Households with pets and children want clean floors every day without handling dust. They need a robot vacuum cleaner that also mops, and a docking station that charges it and empties its dirt. It works alone on hard floors and low rugs, maps the home, and must find its way in the dark. Expect hair, sand, 5 to 40 °C and curious fingers. The user should deal with dirt about once a month.

The station plugs into an ordinary CEE 7 wall socket. Nothing else has to fit it.

We are an appliance maker with our own assembly hall and toolroom. Our suppliers cast, press, turn, weld, extrude, spin, blow and mould, convert foam and textiles, build boards and sell motors.

| Target | Limit |
|---|---|
| Volume | 60,000 sets a year |
| Factory cost | 140 euros a set |
| Furniture to pass under | 115 mm clear |
| Gap to pass through | 400 mm |
| Station with robot parked, without cord | 450 wide, 500 deep, 450 mm high |
| Mass, robot and station | 10 kg at most |
| Cleaning on one charge | 3 h |
| Travel speed | 0.25 m/s at least |
| Door sills | 18 mm |
| Fan suction in the robot | 3,500 Pa at least |
| Dirt and water on board | 350 ml and 250 ml |
| Dirt stored in the station | 1.8 litres |
| Station supply | 230 V, rated 950 W |
| Noise while cleaning, at 1 m | 65 dB(A) at most |
| Safety | IEC 60335-1 and 60335-2-2 |

## Design

**1. What the brief loads.** The hardest moment for the drives is the 18 mm sill. I allow 3.2 kg for the robot and 0.4 kg for water and dirt, so at most 17.7 N rests on each wheel. A 70 mm wheel on that edge has a lever of √(35² − 17²) = 30.6 mm, which asks for 0.54 N·m. For the station, the hard part is fitting 1.8 litres of dirt, a fan and a parked robot into 500 mm of depth.

**2. The robot parks under the tower.** A 350 mm robot standing in front would leave 150 mm of depth. The dirt cup (118 mm) and the duct behind it (42 mm) already need 160. So the robot backs about 95 mm into a garage, with the bays above it.

**3. Dirt leaves through the robot's top.** A port underneath would need a duct in the ramp, whose bed rises to about 14 mm. Less two 2.5 mm walls, that leaves a slot about 9 mm high, where hair and fluff lodge easily. Instead, a dip tube in the bin draws from near the floor and ends in a port in the lid.

**4. The robot lowers the nozzle itself.** A motorised nozzle needs a motor, a switch and leads. Here a rocker has the nozzle 33 mm ahead of its pivot and a roller 31 mm behind it. The arriving robot lifts the roller, the nozzle comes down, and a spring lifts it again. Two wedges on the ramp hold up the robot's tail meanwhile. This choice serves the cost aim.

**5. Seeing in the dark within 115 mm.** Navigation by camera alone fails without light, so a lidar turret stands 18 mm above the 86 mm deck. Its rotor runs on one 25 x 37 x 7 ball bearing and is belt driven at about 6 to 1. Power crosses through coils and data by light, so no cable twists. The turret stays in front of the tower when parked. A camera behind the bumper's window looks for obstacles.

**6. One motor for four drives.** Both wheels, the roller and the side brush use the same size of brushed 12 V motor, the same pinion and the same first gear: 240,000 of each a year. Three different gearmotors would cost more.
- Wheels: three stages, 4 x 4 x 3.75 = 60 to 1, for 0.30 m/s and a 1 N·m peak against the 0.54 needed. Two stages (16 to 1) would peak at 0.27 N·m and stall on the sill.
- Roller: 8 to 1 through an idler, 1,050 rpm, 0.05 N·m.
- Side brush: 56 to 1, 180 rpm, 0.1 N·m.

Acetal gears run against PA6 gears, so no pair is of one material. The pins are held at both ends. The wheel runs in an 8 x 16 x 5 ball bearing and a plain bush, and the roller gear in a sealed 12 x 21 x 5 bearing. Cases are PA6-GF30, to hold the centres.

**7. Wheels that drop, a brush that floats.** Each motor and gear train is itself the suspension arm, 58.8 mm long. It drops 26 degrees, or 58.8 x sin 26° = 26 mm. The robot's weight holds the arms on their upper stops, so the mop stays on the floor. The roller has its own hinged deck, which sinks 1.9 and rises 3.8 mm. Two skids let its vanes bite 1 mm. Fixed to the pan, the roller would lose contact over any hollow deeper than 1 mm.

**8. Air, water and noise.** Air passes roller, rubber throat, bin, pleated filter, duct and a bought 30 W blower rated at 4,000 Pa, and leaves by side vents. A foam sleeve at the outlet is there for noise. The clear tank feeds a small pump that drips on the pad.

**9. Cup first, then bag.** A bagless station saves the cost of bags, but the user would tip out 1.8 litres of fine dust, which the brief wants to avoid. So a fleece bag of about 2.1 litres takes the dust, and a small cyclone cup ahead of it takes sand and grit. A bought 950 W fan under the bag bay pulls the air through both. A sensor looks for the bag, so that the fan runs only with one in.

**10. Processes for 60,000 a year.**
- Housings, bins, gears and cases are injection moulded, mostly with 1.6 to 3 mm walls and about 0.5 to 1 degree of draft. Most notches lean at least 3 degrees so that mould halves shut on a slope.
- ABS serves most covers, PC-ABS the pan and bumper that take knocks, PC what must be clear. Base, back plate and fan capsule, next to the mains, are flame-retardant grades.
- Flat seals are die cut from foam or rubber sheet. Contacts are stamped.
- The roller's tube and vanes are extruded and cut to 148 mm, which needs no long core.

**11. Supply and leads.** Eight 18650 cells give 14.4 V x 5.2 Ah = 75 Wh. The station offers 20 V on two sprung contacts. No robot lead goes to the top frame, so the robot opens without unplugging. The leads to the wheel arms and the brush deck have slack. The hose bends with the rocker.

**Bought:** motors, blower, fan, battery, pump, valves, ranging head, camera, sensors, bearings, hose, filter, supply, screws, magnets.

**Order of assembly**
1. Build wheel modules, gearboxes and lidar on the bench.
2. Into the pan: caster, cliff sensors, pump, camera, wheel modules, brush deck, wheel housings, side gearbox.
3. Add duct, blower, sensors, main board and lidar.
4. Close with the top frame, bumper and deck; eight screws from below hold the frame.
5. From below: battery, roller, guard, side brush, mop. From above: bin, tank, lid.
6. Station: electronics and fan on the base, then garage, liner and hose as one unit, then shell and back plate.

**Service:** bin, tank, mop, roller, cup and bag come out by hand. The battery is behind two screws.

**Check against the brief**
- Volume: not shown. The processes suit it, but cavities, cycle times and assembly time have to be worked out.
- Cost: not costed. Shared drives, the passive nozzle and moulded gears serve it.
- Height: met, 104 mm. Gap: met, 354 mm with the brush tips.
- Station: met, 406 wide, about 448 deep with robot, 400 mm high. The cord leaves straight backward, so it needs some room at the wall.
- Mass: met as drawn, 8.5 kg by estimate; still to be added up with the larger pack, the mop lift and the flame-retardant ABS, which is denser.
- Three hours: missed at full suction. 75 Wh / 3 h = 25 W, and the blower alone may take 30 W. To be tested on a quiet setting. The pack must grow to hold 30 W x 3 h = 90 Wh for the blower, plus what drives and electronics draw, which has to be measured; that costs money, weight and room in the pan.
- Speed: met, 0.30 m/s.
- Sill: the torque suffices, but with both wheels on the edge a smooth tyre would need a friction of 30.6 / 17 = 1.8, more than can be counted on. The tread blocks must hook the edge, so their depth has to be worked out; whether the nose slides up and the tread grips the edge is to be tested.
- Low rugs: missed, as the mop can't lift and must come off before rugs. The mop plate needs a motorised lift and a rug sensor; the stroke has to be worked out, and may cost bin and tank volume.
- Suction: met at the blower, 4,000 Pa rated; less reaches the floor.
- Dirt and water on board: met as drawn, over 400 and about 280 ml. The mop lift needs room under bin and tank, so both have to be worked out again with its stroke.
- Stored dirt: met, about 2.1 litres in the bag alone. Whether that lasts a month is to be tested.
- Supply: 230 V is met. The fan alone is rated 950 W, so charging, up to 30 W more, has to pause while it runs; to be tested.
- Noise and safety standards: to be tested, above all the shell, garage and liner, which are ordinary ABS close to mains parts. All three must change to the base's flame-retardant ABS, at a higher material price.
- Surroundings: not shown. The heat of pack, fan and supply at 40 °C has to be worked out, and so has charging at 5 °C. Roller, side brush and rocker must be tried with the standard's test fingers, and guarded where one gets in. Hair and sand at the bearings, and mapping in the dark, need trials.

**Trade-offs:** the bag's feed is a flat slot of about 50 x 13 mm, where a large lump of fluff could lodge. This stays open until tried with pet hair; if it clogs, the slot must grow taller, at the bag's expense. Hair passes the cyclone and fills the bag. The sand in the cup still has to be tipped out by hand, and the mop pad washed, with regular mopping more than once a month. The pad thus misses the brief's once a month. The buyer has yet to be asked about both; if washing the pad by hand is refused, the station must wash it, and the room for that has to be worked out. There is no emergency stop: the power button or a dropped wheel cuts the drives.

The model that follows still lacks the larger pack, the mop lift and the safer ABS. I hold back its release for all three: the ABS because of fire, the other two because they reshape the pan.

design.py (build123d, millimetres) builds the pieces and their assembly, and ends with product, the parts list, where each made piece names the folder of its shop programs. Its other words: bodies: what moves as one, the first standing still; joins: how the copies of a body hold; joints: a tree, each at 0 in the pose drawn; after: joints that move first; loose: taken away before the rest moves; stops: copies that meet at the end of a range; couples: gears, screws, belts and cables; followers: pushed along until they touch; springs: their two ends; cables: drawn only; order: each copy with the way it comes from, and how far; show: about six seconds of the product at work; beside: lies by the product; bends: pressed aside as the other moves; yearly: how many are made in a year; spec: the ratings, loads, sizes and flows of such a product; turn: leaves its place by turning; drives: what moves each axis; tools: tool points with their payload. Part 1 of 5:

FILE: design.py
"""Lidar robot vacuum and mop on its self-emptying dock."""

import math
from collections import namedtuple
from functools import cache
from itertools import count

from build123d import *


def both(*places):
    """Each place and its twin across the middle."""
    return [(side * x, *rest) for x, *rest in places for side in (1, -1)]


def polar(radius, angle, centre=(0, 0)):
    return (centre[0] + radius * math.cos(math.radians(angle)), centre[1] + radius * math.sin(math.radians(angle)))


DRAFT, SHUT_OFF = 0.6, 3
WALL = 2
CORNER, ROOT = WALL / 2, WALL / 4  # inside radii of mouldings: between walls, and at the roots of ribs and bosses
Screw = namedtuple("Screw", "d length head head_h pilot clear boss")
BIG = Screw(2.9, 9.5, 5.5, 2.4, 2.3, 3.3, 6.4)  # thread-forming pan head screw 2.9 x 9.5
SMALL = Screw(2.2, 6.5, 4.2, 1.8, 1.75, 2.6, 4.8)  # thread-forming pan head screw 2.2 x 6.5
EAR = 2.5  # thickness under the head of a big screw
POST_D, POST_BORE, POST_BOSS = 11, 7.4, 10  # tall posts are cored from below and end in a boss

# Gear trains: the wheels, the roller and the side brush share motor, pinion and first gear
Teeth = namedtuple("Teeth", "module count shift")
PINION, FIRST_WHEEL = Teeth(0.5, 12, 0.3), Teeth(0.5, 48, -0.3)
FIRST_PINION, SECOND_WHEEL = Teeth(0.7, 12, 0.3), Teeth(0.7, 48, -0.3)
SECOND_PINION, AXLE_WHEEL, SIDE_WHEEL = Teeth(0.8, 12, 0.3), Teeth(0.8, 45, -0.3), Teeth(0.8, 42, -0.3)
IDLER_WHEEL, ROLLER_WHEEL = Teeth(0.7, 30, -0.3), Teeth(0.7, 24, 0.3)
BACKLASH, PRESSURE_ANGLE = 0.2, 20  # backlash as a share of the module
NEAR, FAR = (3, 8.6), (9.2, 13.7)  # the two planes of teeth, above the motor's face
CASE_H, CASE_WALL = 14.5, 1.6
COVER_TOP = CASE_H + WALL
GEAR_PIN, GEAR_PIN_L, GEAR_PIN_SEAT, GEAR_BORE = 2, 16, 0.8, 2.1  # dowel pin ISO 2338, shut in between two blind holes
GEAR_ENDS, GEAR_GATE_R, GATE_RELIEF = (2.5, 14.2), 5, 0.6
MOTOR_D, MOTOR_L, MOTOR_SHAFT, MOTOR_BOSS, MOTOR_SCREW_PITCH = 27.7, 37.8, 2.3, 10, 16  # 385 can
MOTOR_SCREW_AT, MOTOR_SCREW_SEAT = [(0, MOTOR_SCREW_PITCH / 2), (0, -MOTOR_SCREW_PITCH / 2)], 1.5
STAGE_1, STAGE_2, STAGE_3, STAGE_SIDE, STAGE_IDLER, STAGE_ROLLER = (a.module * (a.count + b.count) / 2 for a, b in (
    (PINION, FIRST_WHEEL), (FIRST_PINION, SECOND_WHEEL), (SECOND_PINION, AXLE_WHEEL), (SECOND_PINION, SIDE_WHEEL), (FIRST_PINION, IDLER_WHEEL), (IDLER_WHEEL, ROLLER_WHEEL)))

# Wheel modules, measured from the motor's face along the arm
ARM_L = STAGE_1 + STAGE_2 + STAGE_3
ARM_PINS = [(STAGE_1, 0), (STAGE_1 + STAGE_2, 0)]
ARM_OUTLINE = [(0, 0, 13), (*ARM_PINS[1], 19.6), (ARM_L, 0, 21.2)]
ARM_EARS = [(10, 16.6), (10, -16.6), (ARM_L + 22.5, 0)]
SLEEVE_D, SLEEVE_L, SLEEVE_SHOULDER, TRUNNION_D, TRUNNION_TOP = 32, 28, 23.7, 8, 21
LEVER_POST, LEVER_POST_D, LEVER_T, SPRING_PLANE = (-7, 30), 4, 2.5, 8
LEVER_ROOT_R, LEVER_HEAD_R = 9, 6.5  # the head covers the drop sensor until the wheel hangs
ARM_DROP = 26
WHEEL_D, WHEEL_W, HUB_D, WHEEL_FACE, TREADS = 70, 20, 61, -1.5, 24
AXLE_D, AXLE_SQUARE, AXLE_END, AXLE_STUB = 8, 6.2, -14, 6
WHEEL_BEARING = (8, 16, 5)  # 688

# Roller and side gearcases
ROLLER_TRAIN_L = STAGE_1 + STAGE_IDLER + STAGE_ROLLER
ROLLER_PINS = [(STAGE_1, 0), (STAGE_1 + STAGE_IDLER, 0)]
ROLLER_OUTLINE = [(0, 0, 14.5), (STAGE_1 + 1, 0, 15.2), (ROLLER_TRAIN_L, 0, 12.8)]
ROLLER_CASE_EARS = [(22, 16.2), (22, -16.2), (-15.8, 0)]
ROLLER_LUGS = [(28.5, 20), (14, -19.5)]
ROLLER_SQUARE, ROLLER_BEARING = 6, (12, 21, 5)  # 6801, sealed
SIDE_PINS = [(STAGE_1, 0), polar(STAGE_2, 102, (STAGE_1, 0))]
SIDE_OUT = polar(STAGE_SIDE, 167, SIDE_PINS[1])
SIDE_OUTLINE = [(0, 0, 13.5), (*SIDE_PINS[0], 15), (*SIDE_PINS[1], 19.8), (*SIDE_OUT, 19.6)]
SIDE_EARS = [(-1, -14.8), polar(21.1, 22, SIDE_PINS[1]), polar(20.9, 190, SIDE_OUT)]
SIDE_LUGS = [(11, -18.7), polar(24.8, 92, SIDE_PINS[1])]
SIDE_SHAFT, SIDE_SHOULDER, SIDE_SHAFT_END, SIDE_SQUARE, SIDE_SQUARE_FROM = 7, 8.2, 27, 5, 22.5

# Robot: z = 0 is the plane that it stands on, its nose points to -y
ROBOT_R, FRONT_R, STEP_Y, STEP_BLEND = 175, 166, 15, 3  # the body steps in behind the bumper
UNDERSIDE, FLOOR, WAIST, PLATE, PLATE_TOP, DECK, TOP = 10, 12.5, 22, 78, 80, 84, 86
PAN_CHAMFER, SKIRT, LIP_H = 6, 2.2, 3
DECK_R, LID_R, SEAM_Y, SEAM = 164.5, 172.5, -15, 0.5
BUMPER_END, BUMPER_TOP, BUMPER_LIP_R, BUMPER_TRAVEL = 4, 85.4, 168, 3.2
WINDOW_W, WINDOW_H, WINDOW_Z, WINDOW_R, WINDOW_BEZEL = 76, 30, 58, 5, 3
LENS_PANE = (40, 26)
TURRET, TURRET_R, TURRET_SLOT, TURRET_TOP, RECESS_R, TURRET_POSTS = (0, -31), 39, 94, 104, 47, (-82, 38, 158)
BUTTONS, BUTTON_PAD, BUTTON_D = [(10, -114), (-10, -114)], (42, 20), 6
PORT, PORT_AT, PORT_SEAT = (12, 62, 84, 120), (45, 101), 82.5
VENT_ANGLES, VENT_ROWS, VENT_SLOT, VENT_Z, VENT_PITCH = (15.5, 22, 28.5), 8, (16, 2.2), 35, 5
# Inside the robot
TRACK, AXLE_Y, AXLE_Z = 232, 6, WHEEL_D / 2
ARM_X, PIVOT_Y = TRACK / 2 + WHEEL_W / 2 - WHEEL_FACE, AXLE_Y - ARM_L
WELL = (101.5, 148.5, -73, 45)
WELL_DECK, HOOD_TOP, HOOK_GAP, WELL_EARS = 58, 75.5, 8, [(112, -77.5), (112, 49.5), (140, 49.5)]
SPRING_HOOK, DROP_SWITCH_AT = (ARM_X + SPRING_PLANE, 24), (119, -56)
CASTER, CASTER_TRAIL, CASTER_D, CASTER_W, CASTER_FORK_R, CASTER_ROOF, CASTER_NECK, CASTER_BOSS, STEM_D = (0, -134), 7, 20, 16, 21, 27, 31, 41, 5
SILL_RAMP, CASTER_SKID = 18, (15, 3.5)  # a sill slides under the pan's nose, and on under the fork from its front to its foot
CAMERA_SCREWS, CAMERA_Z, CAMERA_FACE = both((13, -147)), 40, -164
BATTERY_BAY, BATTERY_ROOF, CONNECTOR_AT, CONNECTOR_HOLE = (-40, 40, -103, -33), 51.5, (0, -75.5), (14, 7)
DOOR, DOOR_SCREWS, DOOR_CUP_D, DOOR_SEAT = (-53.5, 53.5, -106, -30.5), both((47.5, -62)), 9.4, 15
BOARD, BOARD_Z, BOARD_T, BOARD_REAR_SCREWS, BOARD_FRONT_SCREWS = (-62, 62, -142, -77), 60, 1.6, both((30, -84)), both((44, -134))
FRAME_POSTS = both((31, -149), (68, -48)) + [(-62, 146), (70, 142), (-140, 70), (92, 34)]
DECK_SCREWS = both((26, -140), (112, -85), (135, -35), (62, -28))
MAGNETS, MAGNET_D, MAGNET_T, FRAME_GATE = both((106, 124), (120, 5)), 6, 3, (30, 24)
TROUGHS, TROUGH_W, TROUGH_L, TROUGH_FLOOR, LUG_T = both((62, -142)), 7, 24, 72.5, 3
BUMPER_TABS, BUMPER_SIDE_PLAY, LUG_BEVEL = (-18, -162), 2, 1.5
BUMPER_SWITCHES, SWITCH_R, SWITCH_TRAVEL, SWITCH_FLOOR, PLUNGER_D = (-70, -110), 162, 4.5, -3.5, 3
STOP_RIB_ASIDE, STOP_RIB_T, STOP_RIB_H = 9, 1.6, 13
CLIFF_ANGLES, CLIFF_R, WALL_SENSOR_AT = (-63, -117, -33.5, -146.5), 151, (-160, -8)
RECEIVERS, PADS, PAD_W, PAD_T, PAD_TOP = both((46, 161)), both((22, 164.5)), 14, 0.46, 38
SENSOR_SEAT = WAIST + LIP_H + 1
ROLLER_Y, ROLLER_Z, ROLLER_D, ROLLER_X, ROLLER_TUBE, VANES, VANE_BORE = -2, 19, 40, (-76.5, 71.5), 20, 6, 19.5
ARCH_R, ARCH_X, CAP_D, CAP_X, CAP_ROOM = 21.5, (-80, 80.5), 14, (79.5, 88.5), 97.5
THROAT_W, THROAT_TOP, THROAT_END, BOOT_WALL, BOOT_FLANGE, BOOT_FLANGE_T = 50, 40.5, ROLLER_Y + ARCH_R + WALL, 0.8, (-31, 31, 18, 43), (2.8, 1)
BOOT_FOLD_AT, BOOT_FOLD_W, BOOT_FOLD_DEPTH = 11.2, 4, 5
FLOAT_PIVOT, FLOAT_RANGE, FLOAT_PIN_D, FLOAT_ARM, FLOAT_SADDLE_X, FLOAT_GAP = (-46, ROLLER_Z), (-2.5, 5), 5, (51, 54), 57.5, 1.2  # the roller sinks 1.9 and rises 3.8
FLOAT_SCREW_PITCH, FLOAT_STOP, ROLLER_TRAIN_LEAN = 17, (20, 10, 18), 45
FLOAT_SCREWS = both(*[(FLOAT_SADDLE_X, FLOAT_PIVOT[0] + side * FLOAT_SCREW_PITCH / 2) for side in (1, -1)])
GUARD_REACH, GUARD_CATCH, GUARD_LOOP, GUARD_UNDER, GUARD_BEVEL, GUARD_MOUTH, SKID_L = 26.3, 23, 5, 4, 45, 33.6, 14
GUARD_X = (ROLLER_X[0] - 2.7, ROLLER_X[1] + 3)  # between the skids
GUARD_CLIPS = [(x, ROLLER_Y + side * (GUARD_REACH - 0.7)) for x in (-70, 70) for side in (1, -1)]
SIDE_BRUSH, SIDE_CASE_Z, SIDE_CASE_TURN = (-99, -98), 33, -30
SIDE_ARMS, SIDE_ARM_ANGLE, SIDE_ARM_R, SIDE_BRUSH_R, TUFT_ROOT, TUFT_DIP = 3, -106, 55, 80, 5.5, 12
BIN, BIN_Z, BIN_WALL, BIN_RIM, BIN_SEAL_T, DIP_TUBE, DIP_FLAT = (-34, 66, 37, 129), (14, 77), 1.6, 1.4, 1.5, 27, 3.3
BIN_CLIP_W, BIN_CLIP_T, BIN_LUG, BIN_CATCH = 14, 1.5, 2.4, 66
INLET, FILTER, PLEATS, PLEAT_PITCH = (-23, 23, 23, 39), (43, 121, 26, 70), 32, 2.2
BIN_GRIP, TANK_GRIP = [(-14, 67), (-14, 95)], [(-57, 76), (-57, 104)]
DUCT_X, DUCT_TOP, DUCT_LOW, DUCT_EARS = (69, 79), 75, 30, [(87, 46), (90, 104)]
BLOWER, BLOWER_R, BLOWER_Z, BLOWER_H, BLOWER_EARS = (110, 86), 29, 32, 34, (112, 258, 0)
TANK, TANK_Z, TANK_VALVE, TANK_HOLE, TANK_FILL = (-130, -40, 56, 130), (22, 78), (-60, 112), 6, (-85, 80)
TANK_FEET, TANK_FOOT, TANK_STUB, VALVE_BARB_Z = [(-120, 60), (-50, 60), (-84, 122)], 5, 4.6, 2.5
PUMP_AT, PUMP_SCREWS, DRIP_AT, SPEAKER_AT, SPEAKER_D = (0, 146), both((27, 146)), (-42, 141), (88, -100), 28
TUBE_D, TUBE_BORE, BARB_D, BARB_Z, BARB_GAP = 4, 2.5, 2.7, 17, 10
MOP_R, MOP_Y, MOP_PAD_T, MOP_TAPE_T, MOP_MAGNETS, MOP_PEGS = 159, 62, 3, 1, both((82, 128)), both((30, 70))
MOP_SQUEEZE = 0.3  # of the pad's pile on the floor
MOP_Z = MOP_PAD_T + 2 * MOP_TAPE_T - MOP_SQUEEZE
MOP_RIM, MOP_LIP, MOP_LIP_Z, MOP_LIP_SLOPE = 1.6, (43, MOP_Y - 0.5), (2, UNDERSIDE - 0.5), 25
LIDAR_Z, LIDAR_SCREWS, LIDAR_MOTOR_AT, LIDAR_BEARING = 62, both((26, -67), (37, -42)), (44, 35), (25, 37, 7)  # 6805
LIDAR_SEAT, BELT_Z, BELT_D, ROTOR_PULLEY, MOTOR_PULLEY, ROTOR_R, HOOD_R, HOOD_ROOF = 65, 68, 1.5, 59, 9.8, 32, 33.8, 99
HEAD_SCREWS, SENSOR_EAR = both((22, 2)), 7.5
CODE_R, CODE_T, CODE_TEETH, CODE_TIP = 23.9, 1.2, 15, 66.5
COIL_DRIVER, COIL_DRIVER_AT, COIL_RECTIFIER, COIL_RECTIFIER_AT = (17, 11, 2.5), (-14, -12), (24, 10, 3), (0, 11)

# Dock: the tower's outline is given at its top, and leans in toward the floor
TOWER, TOWER_R, TOWER_Z, TOWER_WALL, TOWER_DRAFT = (-203, 203, 87, 275), 38, (4, 391), 3, 0.5
LID_Z, LID_NOTCH, OPENING_W = (393, 400), (41, 3.4), 334
BAY_FRONT, BAY_Z, BAY_X, DIVIDER, DOCK_WALL = 92.5, (186, 383), 163, (-7.3, -4.8), 2.5
FASCIA_Y, FASCIA_Z, GARAGE_W, GARAGE_CORNER = 90, (119.5, 179), 352, 24
RAMP_FRONT, RAMP_W, RAMP_R, RAMP_NOSE, RAMP_SLOPE, KERB_H, KERB_X = -150, (352, 370), 42, 3, 2, 5, (154, 174)
TRACKS, TREAD_PITCH, TREAD_FROM, TREAD_COUNT = (104, 150), 8, -131, 27
RAMP_LIP, RAMP_BEVEL = 0.8, 14
ROBOT_AT = 8
CYCLONE_AT, CUP_R, CUP_STEP, CUP_H, CUP_MOUTH, CUP_CORNER, CUP_GRIP_X = (-101, 141), 53, 110, 178, 55.2, 27, -8
CUP_LEDGE, VOLUTE_R, VOLUTE_H, NECK_Z, CONE_R, CONE_KNEE = 46, 21, 22, 28, 21.5, 41
SHROUD_R, SHROUD_Z, SHROUD_T, SHROUD_HOLES, SHROUD_HOLE_D, SHROUD_ROW = 41, (51, 103), 0.5, (54, 10), 2, 4.4
HOSE_D, HOSE_BORE, HOSE_PITCH, HOSE_Y, HOSE_X, HOSE_Z, HOSE_BEND = 32, 28, 4.5, 106, (-76, 45), (179.5, 147.5, 116), 24
CHANNEL_BACK, CHANNEL_FLARE, CHANNEL_PLAY = HOSE_Y + HOSE_D / 2 + 3, 20, 1  # the hose's foot swings back by 2 with the rocker
BAG_FRONT, BAG_Z, BAG_TOP, BAG_BOTTOM, BAG_T, BAG_BEND = 100, (192, 355), (17, 154, 229), (31, 153, 185), 1, 3
COLLAR, COLLAR_TAB, COLLAR_EYE, COLLAR_BORE = (45, 122, 279.5, 366), (58, 110, 380), (83.5, 336.5), 43
# Inside the dock
BASE_Z, BUMP_TOP, FEET = (1.5, 4), 9, both((170, 132), (140, 252))
SHELL_SCREWS, GARAGE_SCREWS = both((188, 140)) + [(-186, 240), (92, 262)], both((184, 113), (132, 154), (56, 198.5))
GARAGE_FRONT, GARAGE_BACK, BUFFERS, BUFFER_FOOT, RAMP_BACK, RAMP_PEGS = 98, 191, both((62, 168.7)), 88, 178, both((100, 115))
TAIL_RIB_X, TAIL_RIB, SPARES, SPARES_DEPTH = 10, [(168, 7), (173.5, UNDERSIDE - 0.2)], (-187, -125, 212, 255), 86
BAY_BACK, BAG_BAY_BACK, BAG_BAY_STEP, LINER_WALL, TAB_Y = 204, 235, 361, 3.2, 103
CUP_BACK, CUP_MAGNETS, HANGER_AT, BAG_NECK, BAG_SEAL_D, BAG_SEAL_GAP = CUP_MOUTH + 4.8, both((9, 129)), (BAG_FRONT + 1, BAG_Z[1] + 2), 3, 48, 2.8
GATE_GROOVE, LINER_PROP, LINER_CORNER = (10, 0.9), (40, 180), 1.5
FASCIA_SCREWS, LINER_SCREWS = both((152, 140), (114, 140)), both((133, 171))
HATCH, HATCH_Y, HATCH_SCREWS, HATCH_FOOT_SCREWS, CORD_AT = (-150, 70, 215), 269.2, [(-135, 200), (-45, 200), (10, 200), (55, 200)], [(-100, 16), (50, 16)], (-75, 50)
HINGE, HINGE_X, HINGE_PIN, HINGE_SEAT, HINGE_PLAY, LID_SWING = (269.5, 384), 103, (3, 30), 2.96, 0.15, 118
HINGE_BOX_WALL, HINGE_FLOOR, HINGE_REACH, CHEEKS, CHEEK_PITCH = 2.5, 374.5, 14, 4, 7.1
OUTLET_Z, OUTLET_D, BAG_INLET, BAG_INLET_D, FEED = 155, 30, (86, 150), 38, (61, 111, 366, 381)
FAN_AT, FAN_R, FAN_Z, CAPSULE_R, CAPSULE_Z = (138, 212), 45, (72, 178), 52, (62, 181)
FAN_LEADS, FAN_LEADS_ANGLE = (34, 39), 150
FAN_COLLAR_Z, FAN_COLLAR_GRIP, FAN_COLLAR_T, FAN_COLLAR_LAND = (FAN_Z[1] - 14, FAN_Z[1] - 4), 0.3, (3.8, 4.9), 2
GRID_FOOT, GRID_LEAN, GRID_BAYS, GRID_ROWS, GRID_PITCH = 192, 15, 4, 12, 12.5
ROCKER_PIVOT, ROCKER_ROLLER, ROCKER_ROLLER_D, ROCKER_TOP, ROCKER_SWING, ROCKER_SPRING_Y, BRACKET_Z = (139, 108.5), (170, 106.2), 12, 113, 8, 152, 130
NOZZLE_D, NOZZLE_BORE, NOZZLE_Z, BRACKET_SCREWS = 33, 25.6, (101.6, 122), [(HOSE_X[1] + side * 18, 145) for side in (1, -1)]
CONTACTS, CONTACT_W, CONTACT_T, CONTACT_SEAT, CONTACT_PATH = both((22, 199)), 6, 0.5, 12.5, [(-11.5, 0), (-18.8, 34.5), (-15.4, 40.5)]
CONTACT_PRELOAD = 6.5  # degrees that a contact leans further out with the robot away: 4 mm, 1 N
BEACON_AT, BEACON_Z, BAG_SENSOR_AT = (0, 195), 30, (40, 350)
DOCK_BOARD, DOCK_BOARD_Z, DOCK_BOARD_SCREWS = (-66, 44, 207, 263), 12.5, [(x, y) for x in (-61, 39) for y in (212, 258)]
SUPPLY_AT, SUPPLY_SIZE, SUPPLY_HOLES = (-125, 222), (76.2, 50.8, 25), (69.9, 44.5)

# Springs and plugs
Coil = namedtuple("Coil", "wire outer coils free fitted ends")
WHEEL_SPRING = Coil(0.9, 7.5, 40, 49, SPRING_HOOK[1] - (PIVOT_Y + LEVER_POST[0] + LEVER_POST_D / 2), "hooks")
BUMPER_SPRING = Coil(0.45, 6, 9, 26, TROUGH_L - LUG_T - 0.1, "closed")
ROCKER_SPRING = Coil(0.6, 7.5, 8, 30, BRACKET_Z - ROCKER_TOP, "closed")
PH, XH, EH, VH, PICOBLADE = 8, 9.8, 8.1, 16.5, 5.7  # mated heights of the JST and Molex plugs
PLUGS = {"battery": (0, -84.5, 0, XH), "left wheel": (53.5, -92, 90, PH), "right wheel": (-53.5, -92, 90, PH), "roller": (-42, -82, 0, XH), "side brush": (-53.5, -104, 90, PH),
         "blower": (42, -82, 0, XH), "pump": (18, -82, 0, PH), "lidar": (-17.4, -82, 0, PH), "charge": (53.5, -104, 90, EH), "left sensors": (53.5, -118, 90, PH),
         "right sensors": (-53.5, -119, 90, PH), "camera": (-26, -137, 0, PH), "speaker": (34, -137, 0, PICOBLADE)}
DOCK_PLUGS = {"mains": (-46, 256, 0, VH), "supply in": (-25, 246, 90, VH), "fan": (4, 256, 0, VH), "supply out": (-46, 212, 0, XH), "contacts": (-22, 212, 180, PH),
              "beacon": (2, 212, 0, PH), "bag": (22, 212, 0, PH)}


# Sketches and features that the pieces share

CUT = Mode.SUBTRACT
FRONT = Plane.XZ  # sketch in x and z; its offsets are -y
SIDE = Plane.YZ  # sketch in y and z; its offsets are x


def bearing_to(a, b):
    return math.degrees(math.atan2(b[1] - a[1], b[0] - a[0]))


def run(height, angle=DRAFT):
    return height * math.tan(math.radians(angle))


def rect(x0, x1, y0, y1, r=0):
    with BuildSketch() as sketch:
        with Locations(((x0 + x1) / 2, (y0 + y1) / 2)):
            if r:
                RectangleRounded(abs(x1 - x0), abs(y1 - y0), r)
            else:
                Rectangle(abs(x1 - x0), abs(y1 - y0))
    return sketch.sketch


def rects(places, width, depth, r=0):
    return [rect(x - width / 2, x + width / 2, y - depth / 2, y + depth / 2, r) for x, y in places]


def disc(d, *places):
    with BuildSketch() as sketch:
        with Locations(*(places or [(0, 0)])):
            Circle(d / 2)
    return sketch.sketch


def poly(*corners):
    """A polygon; a third number rounds that corner."""
    with BuildSketch() as sketch:
        with BuildLine():
            Polyline([c[:2] for c in corners], close=True)
        make_face()
        for x, y, *radius in corners:
            if radius:
                fillet(sketch.vertices().sort_by_distance((x, y, 0))[0], radius[0])
    return sketch.sketch


def hull(*circles):
    """The taut outline round circles (x, y, radius) that are given counter-clockwise."""
    pairs = list(zip(circles, circles[1:] + circles[:1]))
    normals = [bearing_to(a, b) - math.degrees(math.acos((a[2] - b[2]) / math.dist(a[:2], b[:2]))) for a, b in pairs]
    with BuildSketch() as sketch:
        with BuildLine():
            for k, (a, b) in enumerate(pairs):
                CenterArc(a[:2], a[2], normals[k - 1], (normals[k] - normals[k - 1]) % 360)
                Line(polar(a[2], normals[k], a), polar(b[2], normals[k], b))
        make_face()
    return sketch.sketch


def merged(*sketches, less=(), within=None):
    with BuildSketch() as sketch:
        for one in sketches:
            add(one)
        for one in less:
            add(one, mode=CUT)
        if within:
            add(within, mode=Mode.INTERSECT)
    return sketch.sketch


def turned_by(angle, sketch, at=(0, 0)):
    return Pos(*at) * Rot(0, 0, angle) * sketch


def drafted(sketch, start, end, lean=DRAFT, on=Plane.XY, r=0):
    """Extrudes a sketch, or a list of them, from start to end; its sides lean in by the draft, and r rounds the edges at its end."""
    plane, way = on.offset(start), on.z_dir * math.copysign(1, end - start)
    solids = []
    for face in [f for one in (sketch if isinstance(sketch, list) else [sketch]) for f in one.faces()]:
        solid = Solid.extrude(plane * face, way * abs(end - start))
        if lean:
            sides = [f for f in solid.faces() if abs(f.normal_at().dot(way)) < 0.5]
            solid = solid.draft(sides, Plane(plane.origin, z_dir=way), lean)
        solids.append(solid.fillet(r, solid.faces().sort_by(Axis(plane.origin, way))[-1].edges()) if r else solid)
    return solids


def pad(sketch, start, end, lean=DRAFT, on=Plane.XY, r=0):
    add(drafted(sketch, start, end, lean, on, r))


def pocket(sketch, start, end, lean=DRAFT, on=Plane.XY, r=0):
    add(drafted(sketch, start, end, lean, on, r), mode=CUT)


def inside_corners(some):
    """Those of these edges in which two faces of the piece meet in a sharp inside corner."""
    some, sides = set(some), {}
    for face in faces():
        for edge in face.edges():
            if edge in some:
                sides.setdefault(edge, []).append((face.normal_at(edge @ 0.5), edge % 0.5))
    return ShapeList(edge for edge, pair in sides.items() if len(pair) == 2 and pair[0][0].cross(pair[1][0]).dot(pair[0][1]) < -0.7)


def blend(r, level, on=Plane.XY, select=Select.LAST):
    """Fillets the root of the last feature, where it stands on the face at this level."""
    fillet(inside_corners(edges(select).filter_by(lambda edge: abs((edge @ 0.5 - on.origin).dot(on.z_dir) - level) < 0.01)), r)


def bore(d, start, end, *places, on=Plane.XY):
    pocket(disc(d, *places), start, end, 0, on)


def spin(*profile, at=(0, 0), mode=Mode.ADD):
    """Revolves a profile of (radius, z) about an upright axis."""
    revolve(Pos(*at) * (FRONT * poly(*profile)), Axis((*at, 0), (0, 0, 1)), mode=mode)


def bosses(places, root, top, screw=BIG, depth=None, on=Plane.XY, r=0):
    """Screw bosses with their pilot holes, which end at the root unless a depth is given; r fillets the root."""
    depth = depth or abs(top - root)
    pad(disc(screw.boss, *places), top, root, -DRAFT, on)
    if r:
        blend(r, root, on)
    pocket(disc(screw.pilot, *places), top, top + math.copysign(depth, root - top), on=on)


def posts(places, underside, top, root=None):
    """Hollow posts that stand on a floor and end in a screw boss; they have a fillet at the root, if its level is given."""
    pad(disc(POST_D, *places), underside, top - POST_BOSS + WALL)
    if root:
        blend(CORNER, root)
    pocket(disc(POST_BORE, *places), underside, top - POST_BOSS)
    bosses(places, top - POST_BOSS + WALL, top, depth=POST_BOSS)


# Gears and gearcases


@cache
def toothed(teeth):
    """Involute teeth, one of them on the x axis. The backlash comes off the wheels."""
    module, number, shift = teeth
    pitch, angle = module * number / 2, math.radians(PRESSURE_ANGLE)
    base, tip, root = pitch * math.cos(angle), pitch + module * (1 + shift), pitch - module * (1.25 - shift)
    thickness = module * (math.pi / 2 + 2 * shift * math.tan(angle) - (BACKLASH if shift < 0 else 0))
    involute = lambda a: math.tan(a) - a
    half = lambda r: math.degrees(thickness / (2 * pitch) + involute(angle) - involute(math.acos(min(base / r, 1))))
    foot = max(root, base) if base > root + 0.1 else root
    edges = []
    for k in range(number):
        middle = 360 * k / number
        flanks = [[polar(r, middle + side * half(r)) for r in (foot, (foot + tip) / 2, tip)] for side in (-1, 1)]
        roots = [polar(root, middle - half(foot)), polar(root, middle + half(foot)), polar(root, middle + 360 / number - half(foot))]
        edges += [Edge.make_three_point_arc(*flanks[0]), Edge.make_line(flanks[0][2], flanks[1][2]), Edge.make_three_point_arc(*flanks[1]), Edge.make_line(*roots[1:])]
        if foot > root:
            edges += [Edge.make_line(roots[0], flanks[0][0]), Edge.make_line(flanks[1][0], roots[1])]
    return Face(Wire(edges))


def web_recess(teeth, hub_d, face, floor):
    """Cores a wheel out between hub and rim."""
    rim_d = teeth.module * (teeth.count - 2.5 + 2 * teeth.shift) - 3.6
    pocket(merged(disc(rim_d), less=[disc(hub_d)]), face, floor, 1)


def make_motor_pinion():
    with BuildPart() as pinion:
        pad(toothed(PINION), NEAR[0] - 0.3, NEAR[1], 0)
        bore(MOTOR_SHAFT - 0.04, 0, CASE_H)
    return pinion.part


def make_first_gear():
    shoulder = NEAR[0] + 4
    with BuildPart() as gear:
        pad(toothed(FIRST_WHEEL), NEAR[0], shoulder, 0)
        pad(toothed(FIRST_PINION), shoulder, GEAR_ENDS[1], 0)
        web_recess(FIRST_WHEEL, 6, NEAR[0], NEAR[0] + 2)
        pad(disc(5), NEAR[0], GEAR_ENDS[0])
        bore(GEAR_BORE, 0, CASE_H)
    return gear.part


def make_second_gear():
    with BuildPart() as gear:
        pad(toothed(SECOND_WHEEL), *FAR, 0)
        pad(toothed(SECOND_PINION), GEAR_ENDS[0], FAR[0], 0)
        web_recess(SECOND_WHEEL, 6, FAR[1], FAR[0] + 2)
        pad(disc(5), FAR[1], GEAR_ENDS[1])
        bore(GEAR_BORE, 0, CASE_H)
    return gear.part


def make_axle_gear():
    seat = -WHEEL_BEARING[2]
    with BuildPart() as gear:
        pad(toothed(AXLE_WHEEL), *NEAR, 0)
        web_recess(AXLE_WHEEL, 10, NEAR[1], NEAR[0] + 2.4)
        pad(disc(10), NEAR[0], 0, 1)
        pad(disc(AXLE_D), 0, seat, 0)
        pad(rects([(0, 0)], AXLE_SQUARE, AXLE_SQUARE, 1.2), seat, AXLE_END + 0.3, 1)
        pad(disc(8.4), NEAR[1], GEAR_ENDS[1])
        pad(disc(AXLE_STUB), GEAR_ENDS[1], COVER_TOP, 0)
        pocket(disc(3.4), COVER_TOP, seat, 1)
        bore(BIG.pilot, AXLE_END, seat)
    return gear.part


def make_idler_gear():
    with BuildPart() as gear:
        pad(toothed(IDLER_WHEEL), *FAR, 0)
        web_recess(IDLER_WHEEL, 6, FAR[1], FAR[0] + 2)
        pad(disc(4.2), FAR[0], GEAR_ENDS[0])
        pad(disc(5), FAR[1], GEAR_ENDS[1])
        bore(GEAR_BORE, 0, CASE_H)
    return gear.part


def make_roller_gear():
    """Its hub is pressed into the ball bearing."""
    hub, shoulder = ROLLER_BEARING[0], WALL + ROLLER_BEARING[2]
    with BuildPart() as gear:
        pad(toothed(ROLLER_WHEEL), *FAR, 0)
        pad(disc(hub + 1.8), FAR[0], shoulder)
        pad(disc(hub + 0.06), shoulder, WALL, 0)
        pad(disc(hub - 0.1), WALL, -0.5, 5)
        pad(disc(5), FAR[1], GEAR_ENDS[1])
        pocket(rects([(0, 0)], ROLLER_SQUARE + 0.3, ROLLER_SQUARE + 0.3, 0.5), -0.5, FAR[0] + 2)
    return gear.part


def make_side_gear():
    with BuildPart() as gear:
        pad(toothed(SIDE_WHEEL), *NEAR, 0)
        web_recess(SIDE_WHEEL, 9, NEAR[0], NEAR[1] - 2.4)
        pad(disc(8), NEAR[0], WALL + 0.2)
        pad(disc(AXLE_STUB), WALL + 0.2, 0, 0)
        pad(disc(SIDE_SHOULDER), NEAR[1], GEAR_ENDS[1])  # the gear hangs on the cover by this shoulder
        pad(disc(SIDE_SHAFT - 0.15), GEAR_ENDS[1], SIDE_SQUARE_FROM)
        pad(rects([(0, 0)], SIDE_SQUARE, SIDE_SQUARE, 0.6), SIDE_SQUARE_FROM, SIDE_SHAFT_END - 0.3)
        pocket(disc(3.2), 0, SIDE_SHAFT_END - 10)
        bore(SMALL.pilot, SIDE_SHAFT_END, SIDE_SHAFT_END - 10)
    return gear.part


def crush_ribs(inner_d, outer_d):
    """Straight ribs on a drafted seat, which grip a bearing's ring."""
    return merged(*[turned_by(45 * k, rect(1, outer_d, -0.6, 0.6)) for k in range(8)], less=[disc(inner_d)], within=disc(outer_d))


def case_outline(circles, inset=0):
    ring = circles + circles[-2:0:-1] if len(circles) == 3 else circles
    return hull(*[(x, y, r - inset) for x, y, r in ring])


def gearcase(circles, pins, ears, lugs=()):
    """A tray with the motor's seat, the gears' pins and the bosses for its cover."""
    pad(case_outline(circles), 0, CASE_H)
    pad(disc(SMALL.boss + 0.4, *ears), 0, CASE_H)
    for lug in lugs:
        pad(hull((*lug, 3.6), (*min(circles, key=lambda c: math.dist(c[:2], lug))[:2], 6)), 0, EAR)
    pocket(case_outline(circles, CASE_WALL), CASE_H, WALL, r=CASE_WALL / 2)
    pad(disc(4.6, *pins), WALL, GEAR_ENDS[0] - 0.15)
    bore(GEAR_PIN - 0.02, GEAR_PIN_SEAT, CASE_H, *pins)
    pocket(disc(SMALL.pilot, *ears), CASE_H, CASE_H - 7)
    pocket(disc(2.4, *ears), 0, CASE_H - 7)
    pocket(hull(*[(*at, 2.8) for at in MOTOR_SCREW_AT]), WALL, MOTOR_SCREW_SEAT, 1)
    bore(MOTOR_BOSS + 0.1, 0, WALL)
    bore(2.8, 0, WALL, *MOTOR_SCREW_AT)


def gear_cover(circles, pins, ears):
    """A plate with a spigot that enters the tray. A ring groove clears the gate on the web of the gear behind the first."""
    pad(merged(case_outline(circles), disc(SMALL.boss + 0.4, *ears)), CASE_H, COVER_TOP, 1)
    pocket(merged(disc(2 * GEAR_GATE_R + 3.4, pins[1]), less=[disc(2 * GEAR_GATE_R - 3.4, pins[1])]), CASE_H, CASE_H + GATE_RELIEF, 30)
    pad(merged(case_outline(circles, CASE_WALL + 0.1), less=[case_outline(circles, CASE_WALL + 1.1)]), CASE_H, CASE_H - 0.6, 1)
    pad(disc(4.6, *pins), COVER_TOP, COVER_TOP + 1.7, 5)
    bore(GEAR_PIN + 0.05, CASE_H, GEAR_PIN_SEAT + GEAR_PIN_L + 0.2, *pins)
    bore(SMALL.clear, CASE_H, COVER_TOP, *ears)


@cache
def make_left_wheel_arm():
    seat_d, seat_h = WHEEL_BEARING[1:]
    with BuildPart() as arm:
        pad(hull((0, 0, LEVER_ROOT_R), (*LEVER_POST, LEVER_HEAD_R)), 0, LEVER_T)
        pad(disc(SLEEVE_D + 2), 0, WALL)
        gearcase(ARM_OUTLINE, ARM_PINS, ARM_EARS)
        pad(disc(LEVER_POST_D, LEVER_POST), LEVER_T, CASE_H - 1)
        pad(disc(SLEEVE_D + 2), 0, -SLEEVE_SHOULDER)
        pad(disc(SLEEVE_D), -SLEEVE_SHOULDER, -SLEEVE_L)
        pocket(disc(MOTOR_D + 1), -SLEEVE_L, 0)
        pad(disc(seat_d + 4.4, (ARM_L, 0)), 0, -seat_h)
        pocket(disc(seat_d + 0.5, (ARM_L, 0)), -seat_h, 0, 1)
        pad(Pos(ARM_L, 0) * crush_ribs(seat_d - 0.08, seat_d + 2), 0, 1 - seat_h, 0)
        bore(seat_d - 2.4, 0, WALL, (ARM_L, 0))
    return arm.part


def make_right_wheel_arm():
    return mirror(make_left_wheel_arm(), Plane.XZ)


def make_arm_cover():
    with BuildPart() as cover:
        gear_cover(ARM_OUTLINE, ARM_PINS, ARM_EARS)
        pad(disc(TRUNNION_D + 3), COVER_TOP, TRUNNION_TOP - WALL - 0.3)
        pad(disc(TRUNNION_D), COVER_TOP, TRUNNION_TOP, 0)
        pocket(disc(5), CASE_H, TRUNNION_TOP - 1.6, 1)
        bore(AXLE_STUB + 0.15, CASE_H, COVER_TOP, (ARM_L, 0))
    return cover.part


def make_roller_gearcase():
    out, seat_d, seat_top = (ROLLER_TRAIN_L, 0), ROLLER_BEARING[1], WALL + ROLLER_BEARING[2]
    with BuildPart() as case:
        gearcase(ROLLER_OUTLINE, ROLLER_PINS, ROLLER_CASE_EARS, ROLLER_LUGS)
        pad(disc(BIG.boss, *ROLLER_LUGS), 9, EAR, -DRAFT)
        pocket(disc(0.88 * BIG.d, *ROLLER_LUGS), 9, 0)  # a wide pilot for the filled nylon
        pad(disc(seat_d + 3.8, out), WALL, seat_top)
        pocket(disc(seat_d + 0.5, out), seat_top, WALL, 1)
        pad(Pos(*out) * crush_ribs(seat_d - 0.08, seat_d + 2), WALL, seat_top - 1, 0)
        pocket(disc(seat_d - 2.4, out), WALL, WALL - 0.4, 1)
        bore(ROLLER_BEARING[0] + 1, 0, WALL, out)
    return case.part


def make_roller_gear_cover():
    with BuildPart() as cover:
        gear_cover(ROLLER_OUTLINE, ROLLER_PINS, ROLLER_CASE_EARS)
        pocket(disc(3.4, (ROLLER_TRAIN_L, 0)), CASE_H, CASE_H + GATE_RELIEF, 30)  # clears the gate on the roller gear's hub
    return cover.part


def make_side_gearcase():
    with BuildPart() as case:
        gearcase(SIDE_OUTLINE, SIDE_PINS, SIDE_EARS, SIDE_LUGS)
        bore(BIG.clear, 0, EAR, *SIDE_LUGS)
        bore(AXLE_STUB + 0.15, 0, WALL, SIDE_OUT)
    return case.part


def make_side_gear_cover():
    with BuildPart() as cover:
        gear_cover(SIDE_OUTLINE, SIDE_PINS, SIDE_EARS)
        pad(disc(SIDE_SHAFT + 3.6, SIDE_OUT), COVER_TOP, SIDE_SQUARE_FROM - GATE_RELIEF)
        pocket(disc(SIDE_SHAFT, SIDE_OUT), CASE_H, SIDE_SQUARE_FROM)
    return cover.part


@cache
def make_wheel_hub():
    """In the arm's coordinates along z; the rim overhangs the bearing's boss to keep hair out."""
    back, web, seat = WHEEL_FACE - WHEEL_W, AXLE_END + WALL, -WHEEL_BEARING[2]
    with BuildPart() as hub:
        pad(disc(HUB_D), web, WHEEL_FACE)
        pad(disc(HUB_D), web, back)
        pocket(disc(HUB_D - 2 * WALL), WHEEL_FACE, web)
        pocket(disc(HUB_D - 2 * WALL), back, AXLE_END, r=CORNER)
        pad(merged(disc(25), less=[disc(22)]), web, WHEEL_FACE - 1)
        pad([turned_by(60 * k, rect(11.8, HUB_D / 2 - 1.4, -0.7, 0.7)) for k in range(6)], web, seat)
        pad(disc(10.4), web, seat)
        blend(CORNER, web, select=Select.ALL)
        pad(disc(10.4), AXLE_END, AXLE_END - WALL)
        pocket(rects([(0, 0)], AXLE_SQUARE + 0.06, AXLE_SQUARE + 0.06, 1.1), seat, AXLE_END, 1)
        bore(BIG.clear, AXLE_END, back)
    return hub.part


def make_tyre():
    """Moulded over the hub, with two staggered rows of tread blocks."""
    web, back = AXLE_END + WALL, WHEEL_FACE - WHEEL_W
    groove = rect(WHEEL_D / 2 - 1.8, WHEEL_D / 2 + 1, -1.6, 1.6)
    with BuildPart() as tyre:
        for face, stagger in ((WHEEL_FACE, 0.5), (back, 1)):
            pad(merged(disc(WHEEL_D), less=[turned_by(360 * (k + stagger) / TREADS + 3.75, groove) for k in range(TREADS)]), web, face, 0)
            pocket(disc(HUB_D), web, face)
    return tyre.part


# Robot: chassis and covers


def body_outline(inset=0, r=0):
    """The full radius at the rear, a smaller one behind the bumper; r rounds the step between them."""
    with BuildSketch() as outline:
        add(merged(disc(2 * (ROBOT_R - inset)), within=rect(-200, 200, STEP_Y + inset, 200)))
        Circle(FRONT_R - inset)
        if r:
            fillet([corner for corner in outline.vertices() if abs(corner.Y - STEP_Y - inset) < 0.1], r)
    return outline.sketch


def sill_ramp(inset=0):
    """The room under the slope of the pan's nose."""
    foot, slope = SILL_RAMP - FRONT_R, (WAIST - 1 - UNDERSIDE) / SILL_RAMP
    return drafted(poly((foot + 10 / slope, UNDERSIDE - 10 + inset), (-FRONT_R - 6, WAIST - 1 + 6 * slope + inset), (-FRONT_R - 6, UNDERSIDE - 10)), -100, 100, 0, SIDE)


def pan_body(inset, bottom):
    """The pan's dish: its side leans in toward the floor. With an inset, its hollow, which is rounded at the floor."""
    lean, corner = PAN_CHAMFER / (WAIST - UNDERSIDE), [1.5 * CORNER] if inset else []
    with BuildPart() as dish:
        spin((0, bottom), (ROBOT_R - inset - lean * (WAIST - bottom), bottom, *corner), (ROBOT_R - inset, WAIST), (0, WAIST))
        pocket(rect(-200, 200, -200, STEP_Y + inset), WAIST + 1, 0, -1)
        spin((0, bottom), (FRONT_R - inset - lean * (WAIST - bottom), bottom, *corner), (FRONT_R - inset, WAIST), (0, WAIST))
        if inset:
            add(sill_ramp(0.8 * inset), mode=CUT)
    return dish.part


def well_outline(side=1, inset=0):
    x0, x1, y0, y1 = WELL
    corners = [(x0 + inset, y0 + inset, 3.5 - inset), (x1 - inset, y0 + inset, 10 - inset), (x1 - inset, y1 - inset, 3.5 - inset), (x0 + inset, y1 - inset, 3.5 - inset)]
    return poly(*[(side * x, y, r) for x, y, r in corners])


def pivot_seats(side):
    """The two half bores that carry a wheel arm."""
    bore(SLEEVE_D + 0.3, side * (WELL[0] - 1), side * (WELL[0] + WALL + 1), (PIVOT_Y, AXLE_Z), on=SIDE)
    bore(TRUNNION_D + 0.3, side * (WELL[1] - WALL - 1), side * (WELL[1] + 1), (PIVOT_Y, AXLE_Z), on=SIDE)


def brush_outline(grow=0):
    main = rect(ARCH_X[0] - grow, ARCH_X[1] + grow, ROLLER_Y - ARCH_R - grow, ROLLER_Y + ARCH_R + grow)
    return merged(main, rect(0, CAP_ROOM + grow, ROLLER_Y - CAP_D / 2 - 0.1 - grow, ROLLER_Y + CAP_D / 2 + 0.1 + grow))


def brush_opening(grow=0):
    """The hole in the pan through which the brush deck hangs, with notches for the guard's clips."""
    return merged(brush_outline(WALL + FLOAT_GAP + grow), *rects(GUARD_CLIPS, 12 + 2 * grow, 4.4 + 2 * grow), within=rect(-WELL[0] - 1, WELL[0] + 1, -50, 50))


def deck_opening():
    """The same, with room for the roller's gearcase."""
    return drafted(merged(brush_opening(), rect(-WELL[0] + 0.3, 0, ROLLER_Y - 14, ROLLER_Y + 19)), FLOOR + WALL, UNDERSIDE, -DRAFT)


def floated(z, y, angle):
    """The height at y of a level face of the brush deck, once the deck has swung by this angle."""
    return FLOAT_PIVOT[1] + (z - FLOAT_PIVOT[1]) / math.cos(math.radians(angle)) + run(y - FLOAT_PIVOT[0], angle)


def sensor_screw(at, facing):
    """Where the screw of a small sensor stands: behind the way that it looks."""
    return polar(-SENSOR_EAR, facing, at)


def side_case_point(x, y):
    """From the side gearcase, which lies with its motor upward, to the robot."""
    return polar(math.dist(SIDE_OUT, (x, y)), SIDE_CASE_TURN - bearing_to(SIDE_OUT, (x, y)), SIDE_BRUSH)


def pad_facing(at):
    return bearing_to((0, 0), at)


def pan_roots(sketch, top):
    """The feet of pads that stand on the pan's floor, with fillets that run out in the dish's side."""
    with BuildPart() as roots:
        pad(disc(2 * ROBOT_R), FLOOR, FLOOR - 1, 0)
        pad(sketch, top, FLOOR, -DRAFT)
        blend(CORNER, FLOOR)
        add(pan_body(SKIRT, FLOOR), mode=Mode.INTERSECT)
    return roots.part


def rim_bosses(places, top, screw=BIG):
    """Screw bosses close to a wall of the pan."""
    add(pan_roots(disc(screw.boss, *places), top))
    bosses(places, FLOOR, top, screw)

def make_base_pan():
    cliffs = [polar(CLIFF_R, a) for a in CLIFF_ANGLES]
    sensor_seats = [(WALL_SENSOR_AT, 180)] + [(at, pad_facing(at)) for at in RECEIVERS] + [(polar(SWITCH_R, a), a) for a in BUMPER_SWITCHES]
    loop_end = GUARD_CLIPS[0][1] + GUARD_LOOP
    x0, x1, y0, y1 = BATTERY_BAY
    with BuildPart() as pan:
        add(pan_body(0, UNDERSIDE))
        pad(body_outline(SKIRT + 0.25, 2 * CORNER), WAIST, WAIST + LIP_H, 1)
        add(pan_body(SKIRT + 1.6, FLOOR), mode=CUT)
        pocket(body_outline(SKIRT + 1.6), WAIST, WAIST + LIP_H + 1, -1)
        # Wheel wells, up to the arms' axis
        wells = [well_outline(side) for side in (1, -1)]
        pad(wells, AXLE_Z, FLOOR - 1, -DRAFT)
        add(pan_roots(wells, AXLE_Z))
        for side in (1, -1):
            pocket(well_outline(side, WALL), AXLE_Z, UNDERSIDE, -DRAFT)
            pivot_seats(side)
        rim_bosses(both(*WELL_EARS), AXLE_Z)
        # The brush deck's opening, saddles and lower stops, and the frame that holds its boot against the bin
        pad(brush_opening(2.2), FLOOR, FLOOR + WALL)
        pad(rects([(x, loop_end - 1.4) for x, y in GUARD_CLIPS if y > 0], 10, 1.8), FLOOR, floated(ROLLER_Z, loop_end - 0.5, FLOAT_RANGE[0]))
        add(deck_opening(), mode=CUT)
        pad(rects(both((FLOAT_SADDLE_X, FLOAT_PIVOT[0])), 4, FLOAT_SCREW_PITCH - 4), FLOOR, ROLLER_Z)
        bore(FLOAT_PIN_D + 0.3, -FLOAT_SADDLE_X - 3, FLOAT_SADDLE_X + 3, FLOAT_PIVOT, on=SIDE)
        bosses(FLOAT_SCREWS, FLOOR, ROLLER_Z, depth=7.7)
        pad(rect(*BOOT_FLANGE[:2], BIN[2] - 4, BIN[2] - 1.9), FLOOR, BOOT_FLANGE[3])
        blend(CORNER, FLOOR)
        pad(rects(both((BOOT_FLANGE[1] - 1, BIN[2] - 6)), 1.8, 6), FLOOR, INLET[3] - 4)
        pocket(rect(INLET[0] - 2, INLET[1] + 2, BIN[2] - 5, BIN[2]), BOOT_FLANGE[3], INLET[2] - 2.5)
        # Caster socket, with the camera's bosses on its roof
        pad(disc(2 * (CASTER_FORK_R + 3.6), CASTER), FLOOR, CASTER_ROOF + WALL, 1, r=WALL)
        blend(CORNER, FLOOR)
        pocket(disc(2 * (CASTER_FORK_R + 1.6), CASTER), UNDERSIDE, CASTER_ROOF, 1, r=CORNER)
        pad(disc(STEM_D + 9, CASTER), CASTER_ROOF, CASTER_NECK + WALL, 1)
        blend(CORNER, CASTER_ROOF + WALL)
        pad(disc(STEM_D + 4.4, CASTER), CASTER_NECK, CASTER_BOSS)
        pocket(disc(STEM_D + 5.2, CASTER), CASTER_ROOF, CASTER_NECK, 1)
        bore(STEM_D + 0.1, CASTER_NECK, CASTER_BOSS, CASTER)
        bosses(CAMERA_SCREWS, CASTER_ROOF + WALL, CAMERA_Z, r=ROOT)
        # Battery pocket and its door's recess; board and lidar stand on its roof
        pad(rect(DOOR[0] - WALL, DOOR[1] + WALL, DOOR[2] - WALL, DOOR[3] + WALL, 5), FLOOR, FLOOR + WALL)
        pad(rect(x0 - WALL, x1 + WALL, y0 - WALL, y1 + WALL, 5), FLOOR, BATTERY_ROOF + WALL)
        blend(CORNER, FLOOR + WALL)
        pocket(rect(*DOOR, 3), UNDERSIDE, FLOOR, 1)
        pocket(rect(*BATTERY_BAY, 3), FLOOR, BATTERY_ROOF, r=CORNER)
        pad(rects(both((x1 - 1, y0 + 17), (x1 - 1, y1 - 17)), 3.8, 1.8), BATTERY_ROOF, FLOOR + 6)
        pad(disc(DOOR_CUP_D + 4, *DOOR_SCREWS), FLOOR, DOOR_SEAT + WALL, 1)
        pocket(disc(DOOR_CUP_D + 0.4, *DOOR_SCREWS), FLOOR, DOOR_SEAT, 1)
        pad(disc(BIG.boss, *DOOR_SCREWS), DOOR_SEAT + WALL, DOOR_SEAT + 9)
        bore(BIG.pilot, DOOR_SEAT, DOOR_SEAT + 9, *DOOR_SCREWS)
        pocket(rects([CONNECTOR_AT], *CONNECTOR_HOLE, 1), BATTERY_ROOF, BATTERY_ROOF + WALL, -1)
        bosses(BOARD_REAR_SCREWS, BATTERY_ROOF + WALL, BOARD_Z, depth=BOARD_Z - BATTERY_ROOF, r=CORNER)
        bosses(LIDAR_SCREWS, BATTERY_ROOF + WALL, LIDAR_Z, depth=9.2, r=CORNER)
        posts(BOARD_FRONT_SCREWS, UNDERSIDE, BOARD_Z, FLOOR)
        # Screw wells for the top frame
        pad(disc(POST_D + 0.4, *FRAME_POSTS), UNDERSIDE, PLATE - POST_BOSS)
        blend(CORNER, FLOOR)
        pocket(disc(POST_BORE + 0.4, *FRAME_POSTS), UNDERSIDE, PLATE - POST_BOSS - EAR)
        bore(BIG.clear, PLATE - POST_BOSS - EAR, PLATE, *FRAME_POSTS)
        # Side brush
        rim_bosses([side_case_point(*lug) for lug in SIDE_LUGS], SIDE_CASE_Z - EAR)
        pocket(disc(SIDE_SHAFT + 4.2, SIDE_BRUSH), UNDERSIDE, FLOOR, -1)
        # Sensors, speaker and charge pads
        pocket([turned_by(a, rect(-3, 3, -6, 6, 2), at) for a, at in zip(CLIFF_ANGLES, cliffs)], UNDERSIDE, FLOOR, -1)
        bosses([sensor_screw(at, a) for a, at in zip(CLIFF_ANGLES, cliffs)], FLOOR, FLOOR + 8, SMALL, r=ROOT)
        rim_bosses([sensor_screw(*seat) for seat in sensor_seats], SENSOR_SEAT, SMALL)
        bosses(PADS, FLOOR, SENSOR_SEAT, SMALL, depth=8)
        pad(disc(SPEAKER_D + 3.4, SPEAKER_AT), FLOOR, FLOOR + 3)
        blend(CORNER, FLOOR)
        pocket(disc(SPEAKER_D + 0.3, SPEAKER_AT), FLOOR, FLOOR + 3, -DRAFT)
        pocket(disc(SPEAKER_D - 4, SPEAKER_AT), FLOOR, FLOOR - 0.8)
        pocket(rects([(SPEAKER_AT[0] + 4 * k, SPEAKER_AT[1]) for k in range(-2, 3)], 2, 14, 0.9), UNDERSIDE, FLOOR, -1)
        # Bin, fan duct, blower, tank, pump and mop
        pad(rects([(x, (BIN[2] + BIN[3]) / 2) for x in (BIN[0] + 12, BIN[1] - 12)], 2, 80), FLOOR, BIN_Z[0])
        pad([rect(BIN[0] + 10, BIN[1] - 10, BIN[3] + 0.1, BIN[3] + 1.9), rect(BIN[0] - 1.9, BIN[0] - 0.1, BIN[2] + 12, BIN[3] - 10)], FLOOR, 32)
        blend(CORNER, FLOOR)
        pad(rect(DUCT_X[0], DUCT_X[0] + 1.8, FILTER[0] - 0.8, FILTER[1] + 0.8), FLOOR, FILTER[2])
        fillet(inside_corners(edges(Select.LAST).filter_by(Axis.Y)), CORNER)
        bosses(DUCT_EARS, FLOOR, FLOOR + 8, r=CORNER)
        rim_bosses([polar(BLOWER_R + 4.5, a, BLOWER) for a in BLOWER_EARS], BLOWER_Z)
        pad([rect(TANK[0] + 10, TANK[1] - 6, y, y + 1.8) for y in (TANK[2] + 8, TANK[2] + 40)], FLOOR, TANK_Z[0])
        blend(CORNER, FLOOR)
        pad(merged(disc(15.2, TANK_VALVE), less=[disc(12, TANK_VALVE), rect(TANK_VALVE[0] - 3, TANK_VALVE[0] + 3, TANK_VALVE[1], TANK_VALVE[1] + 10)]), FLOOR, FLOOR + 3, 0)
        bosses(PUMP_SCREWS, FLOOR, FLOOR + 8, r=CORNER)
        bore(4.2, UNDERSIDE, FLOOR, DRIP_AT, *MOP_PEGS)
        pad(disc(MAGNET_D + 3.2, *MOP_MAGNETS), FLOOR, UNDERSIDE + MAGNET_T + 1.5)
        bore(MAGNET_D + 0.1, UNDERSIDE, UNDERSIDE + MAGNET_T, *MOP_MAGNETS)
        add(sill_ramp(), mode=CUT)
    return pan.part


def make_battery_door():
    x0, x1, y0, y1 = DOOR
    with BuildPart() as door:
        pad(rect(x0 + 0.3, x1 - 0.3, y0 + 0.3, y1 - 0.3, 2.7), FLOOR, UNDERSIDE, 1)
        pad(disc(DOOR_CUP_D, *DOOR_SCREWS), FLOOR, DOOR_SEAT, 1)
        pocket(disc(BIG.head + 0.7, *DOOR_SCREWS), UNDERSIDE, DOOR_SEAT - EAR, 1)
        bore(BIG.clear, UNDERSIDE, DOOR_SEAT, *DOOR_SCREWS)
    return door.part


@cache
def hook_tongue(side=1):
    x, y = SPRING_HOOK
    return rect(side * x - 0.9, side * x + 0.9, y + 3, y + 6.5)


def make_left_wheel_housing():
    x0, x1, y0, y1 = WELL
    hood = (x0 + 0.8, ARM_X + 2.2, AXLE_Y - 31, AXLE_Y + 31)
    hook_x, hook_y = SPRING_HOOK
    deck_top = WELL_DECK + WALL
    with BuildPart() as housing:
        pad(well_outline(1, -WALL), AXLE_Z, deck_top)
        pad(rect(*hood, 3.5), deck_top, HOOD_TOP, r=CORNER + WALL)
        blend(CORNER, deck_top)
        add(drafted(well_outline(), AXLE_Z, HOOD_TOP), mode=Mode.INTERSECT)
        pad([hull((x, y, 4), (x, min(max(y, y0 + 4.5), y1 - 4.5), 4)) for x, y in WELL_EARS], AXLE_Z, AXLE_Z + EAR)
        pocket(well_outline(1, WALL), AXLE_Z, WELL_DECK, r=CORNER)
        pocket(rect(hood[0] + WALL, hood[1] - WALL, hood[2] + WALL, hood[3] - WALL, 1.5), WELL_DECK - CORNER, HOOD_TOP - WALL, r=CORNER)
        pivot_seats(1)
        bore(BIG.clear, AXLE_Z, AXLE_Z + EAR, *WELL_EARS)
        # The arm's upper stop, and the slot whose end stops its lever
        pad(rect(ARM_X + 4, ARM_X + 13, AXLE_Y - 1, AXLE_Y + 1), WELL_DECK, AXLE_Z + ARM_OUTLINE[-1][2])
        pocket(rect(ARM_X - 1, ARM_X + CASE_H, PIVOT_Y - 14.5, lever_stop(), 1), WELL_DECK, deck_top, -1)
        # Hook for the spring, over a window that lets the core through
        pad(rect(hook_x - 1.5, hook_x + 1.5, hook_y, hook_y + 4), deck_top, deck_top + 10.5)
        pad(rect(hook_x - 5, hook_x + 5, hook_y + 0.3, hook_y + 3.7), deck_top, deck_top + 3.5, 2)
        pad(hook_tongue(), deck_top + HOOK_GAP, deck_top + 10.5)
        pocket(rect(hook_x - 2.5, hook_x + 2.5, hook_y + 4, hook_y + 8), WELL_DECK, deck_top, 1)
        screw = sensor_screw(DROP_SWITCH_AT, 0)
        pad(disc(SMALL.boss, screw), WELL_DECK, WELL_DECK - 4)
        blend(ROOT, WELL_DECK)
        bore(SMALL.pilot, deck_top, WELL_DECK - 4, screw)
    return housing.part


def lever_stop():
    """Where the lever's rear edge meets the housing's deck when the wheel hangs."""
    length = math.hypot(*LEVER_POST)
    normal = math.radians(bearing_to((0, 0), LEVER_POST) - ARM_DROP) - math.acos((LEVER_ROOT_R - LEVER_HEAD_R) / length)
    height = WELL_DECK - AXLE_Z
    return PIVOT_Y + (LEVER_ROOT_R - height * math.sin(normal)) / math.cos(normal)


def make_right_wheel_housing():
    return mirror(make_left_wheel_housing(), Plane.YZ)


def tank_outline(inset=0):
    x0, x1, y0, y1 = TANK
    return poly((x0 + inset, y0 + inset, 6 - inset), (x1 - inset, y0 + inset, 6 - inset), (x1 - inset, y1 - inset, 6 - inset),
                (x0 + 42 + 0.4 * inset, y1 - inset, 10 - inset), (x0 + inset, y1 - 36 - 0.4 * inset, 10 - inset))


def turret_screws():
    return [polar(RECESS_R + 6, a, TURRET) for a in (-30, 90, 210)]


def frame_envelope():
    return drafted(body_outline(), WAIST, PLATE_TOP)


def vents():
    middle = VENT_ANGLES[1]
    slide = Plane((0, 0, 0), x_dir=(*polar(1, middle + 90), 0), z_dir=(*polar(1, middle), 0))
    across = [ROBOT_R * math.sin(math.radians(a - middle)) for a in VENT_ANGLES]
    return drafted(rects([(u, VENT_Z + VENT_PITCH * k) for u in across for k in range(VENT_ROWS)], *VENT_SLOT, 1), ROBOT_R + 2, ROBOT_R - 6, on=slide)


def pad_beds():
    """Shallow beds in the rear wall, which back the charge pads. Their sides lean for the mould's shut-off"""
    top = PAD_TOP + 0.4
    half = PAD_W / 2 + 0.25 + run(top - WAIST, SHUT_OFF)
    with BuildPart() as beds:
        pad([turned_by(pad_facing(at), rect(ROBOT_R - 5, ROBOT_R + 4, -half, half)) for at in PADS], WAIST, top, SHUT_OFF)
        pocket([turned_by(pad_facing(at), rect(ROBOT_R - 6, ROBOT_R - PAD_T - 0.5, -half - 1, half + 1)) for at in PADS], WAIST, top, -DRAFT)
    return beds.solids()


def bumper_stops():
    """A rib on each side of each switch, on which the bumper's skirt lands before the plunger bottoms"""
    ribs = [turned_by(a, rect(FRONT_R - 1, ROBOT_R, aside - STOP_RIB_T / 2, aside + STOP_RIB_T / 2)) for a in BUMPER_SWITCHES for aside in (STOP_RIB_ASIDE, -STOP_RIB_ASIDE)]
    with BuildPart() as stops:
        pad(merged(*ribs, within=disc(2 * (ROBOT_R - SKIRT), (0, BUMPER_TRAVEL))), WAIST, WAIST + STOP_RIB_H)
    return stops.solids()


def frame_notches():
    """For camera, switches, sensors and charge pads. Their sides lean for the mould's shut-off."""
    notches = [(-90, 44, 75), *[(a, 12, 35) for a in BUMPER_SWITCHES], (bearing_to((0, 0), WALL_SENSOR_AT), 12, 35)]
    notches += [(pad_facing(at), 12, 35) for at in RECEIVERS] + [(pad_facing(at), PAD_W + 2, SENSOR_SEAT + 1.5) for at in PADS]
    solids = []
    for angle, width, top in notches:
        half = width / 2 + run(top - WAIST, SHUT_OFF - DRAFT)
        solids += drafted(turned_by(angle, rect(155, 180, -half, half)), WAIST, top, SHUT_OFF)
    return solids
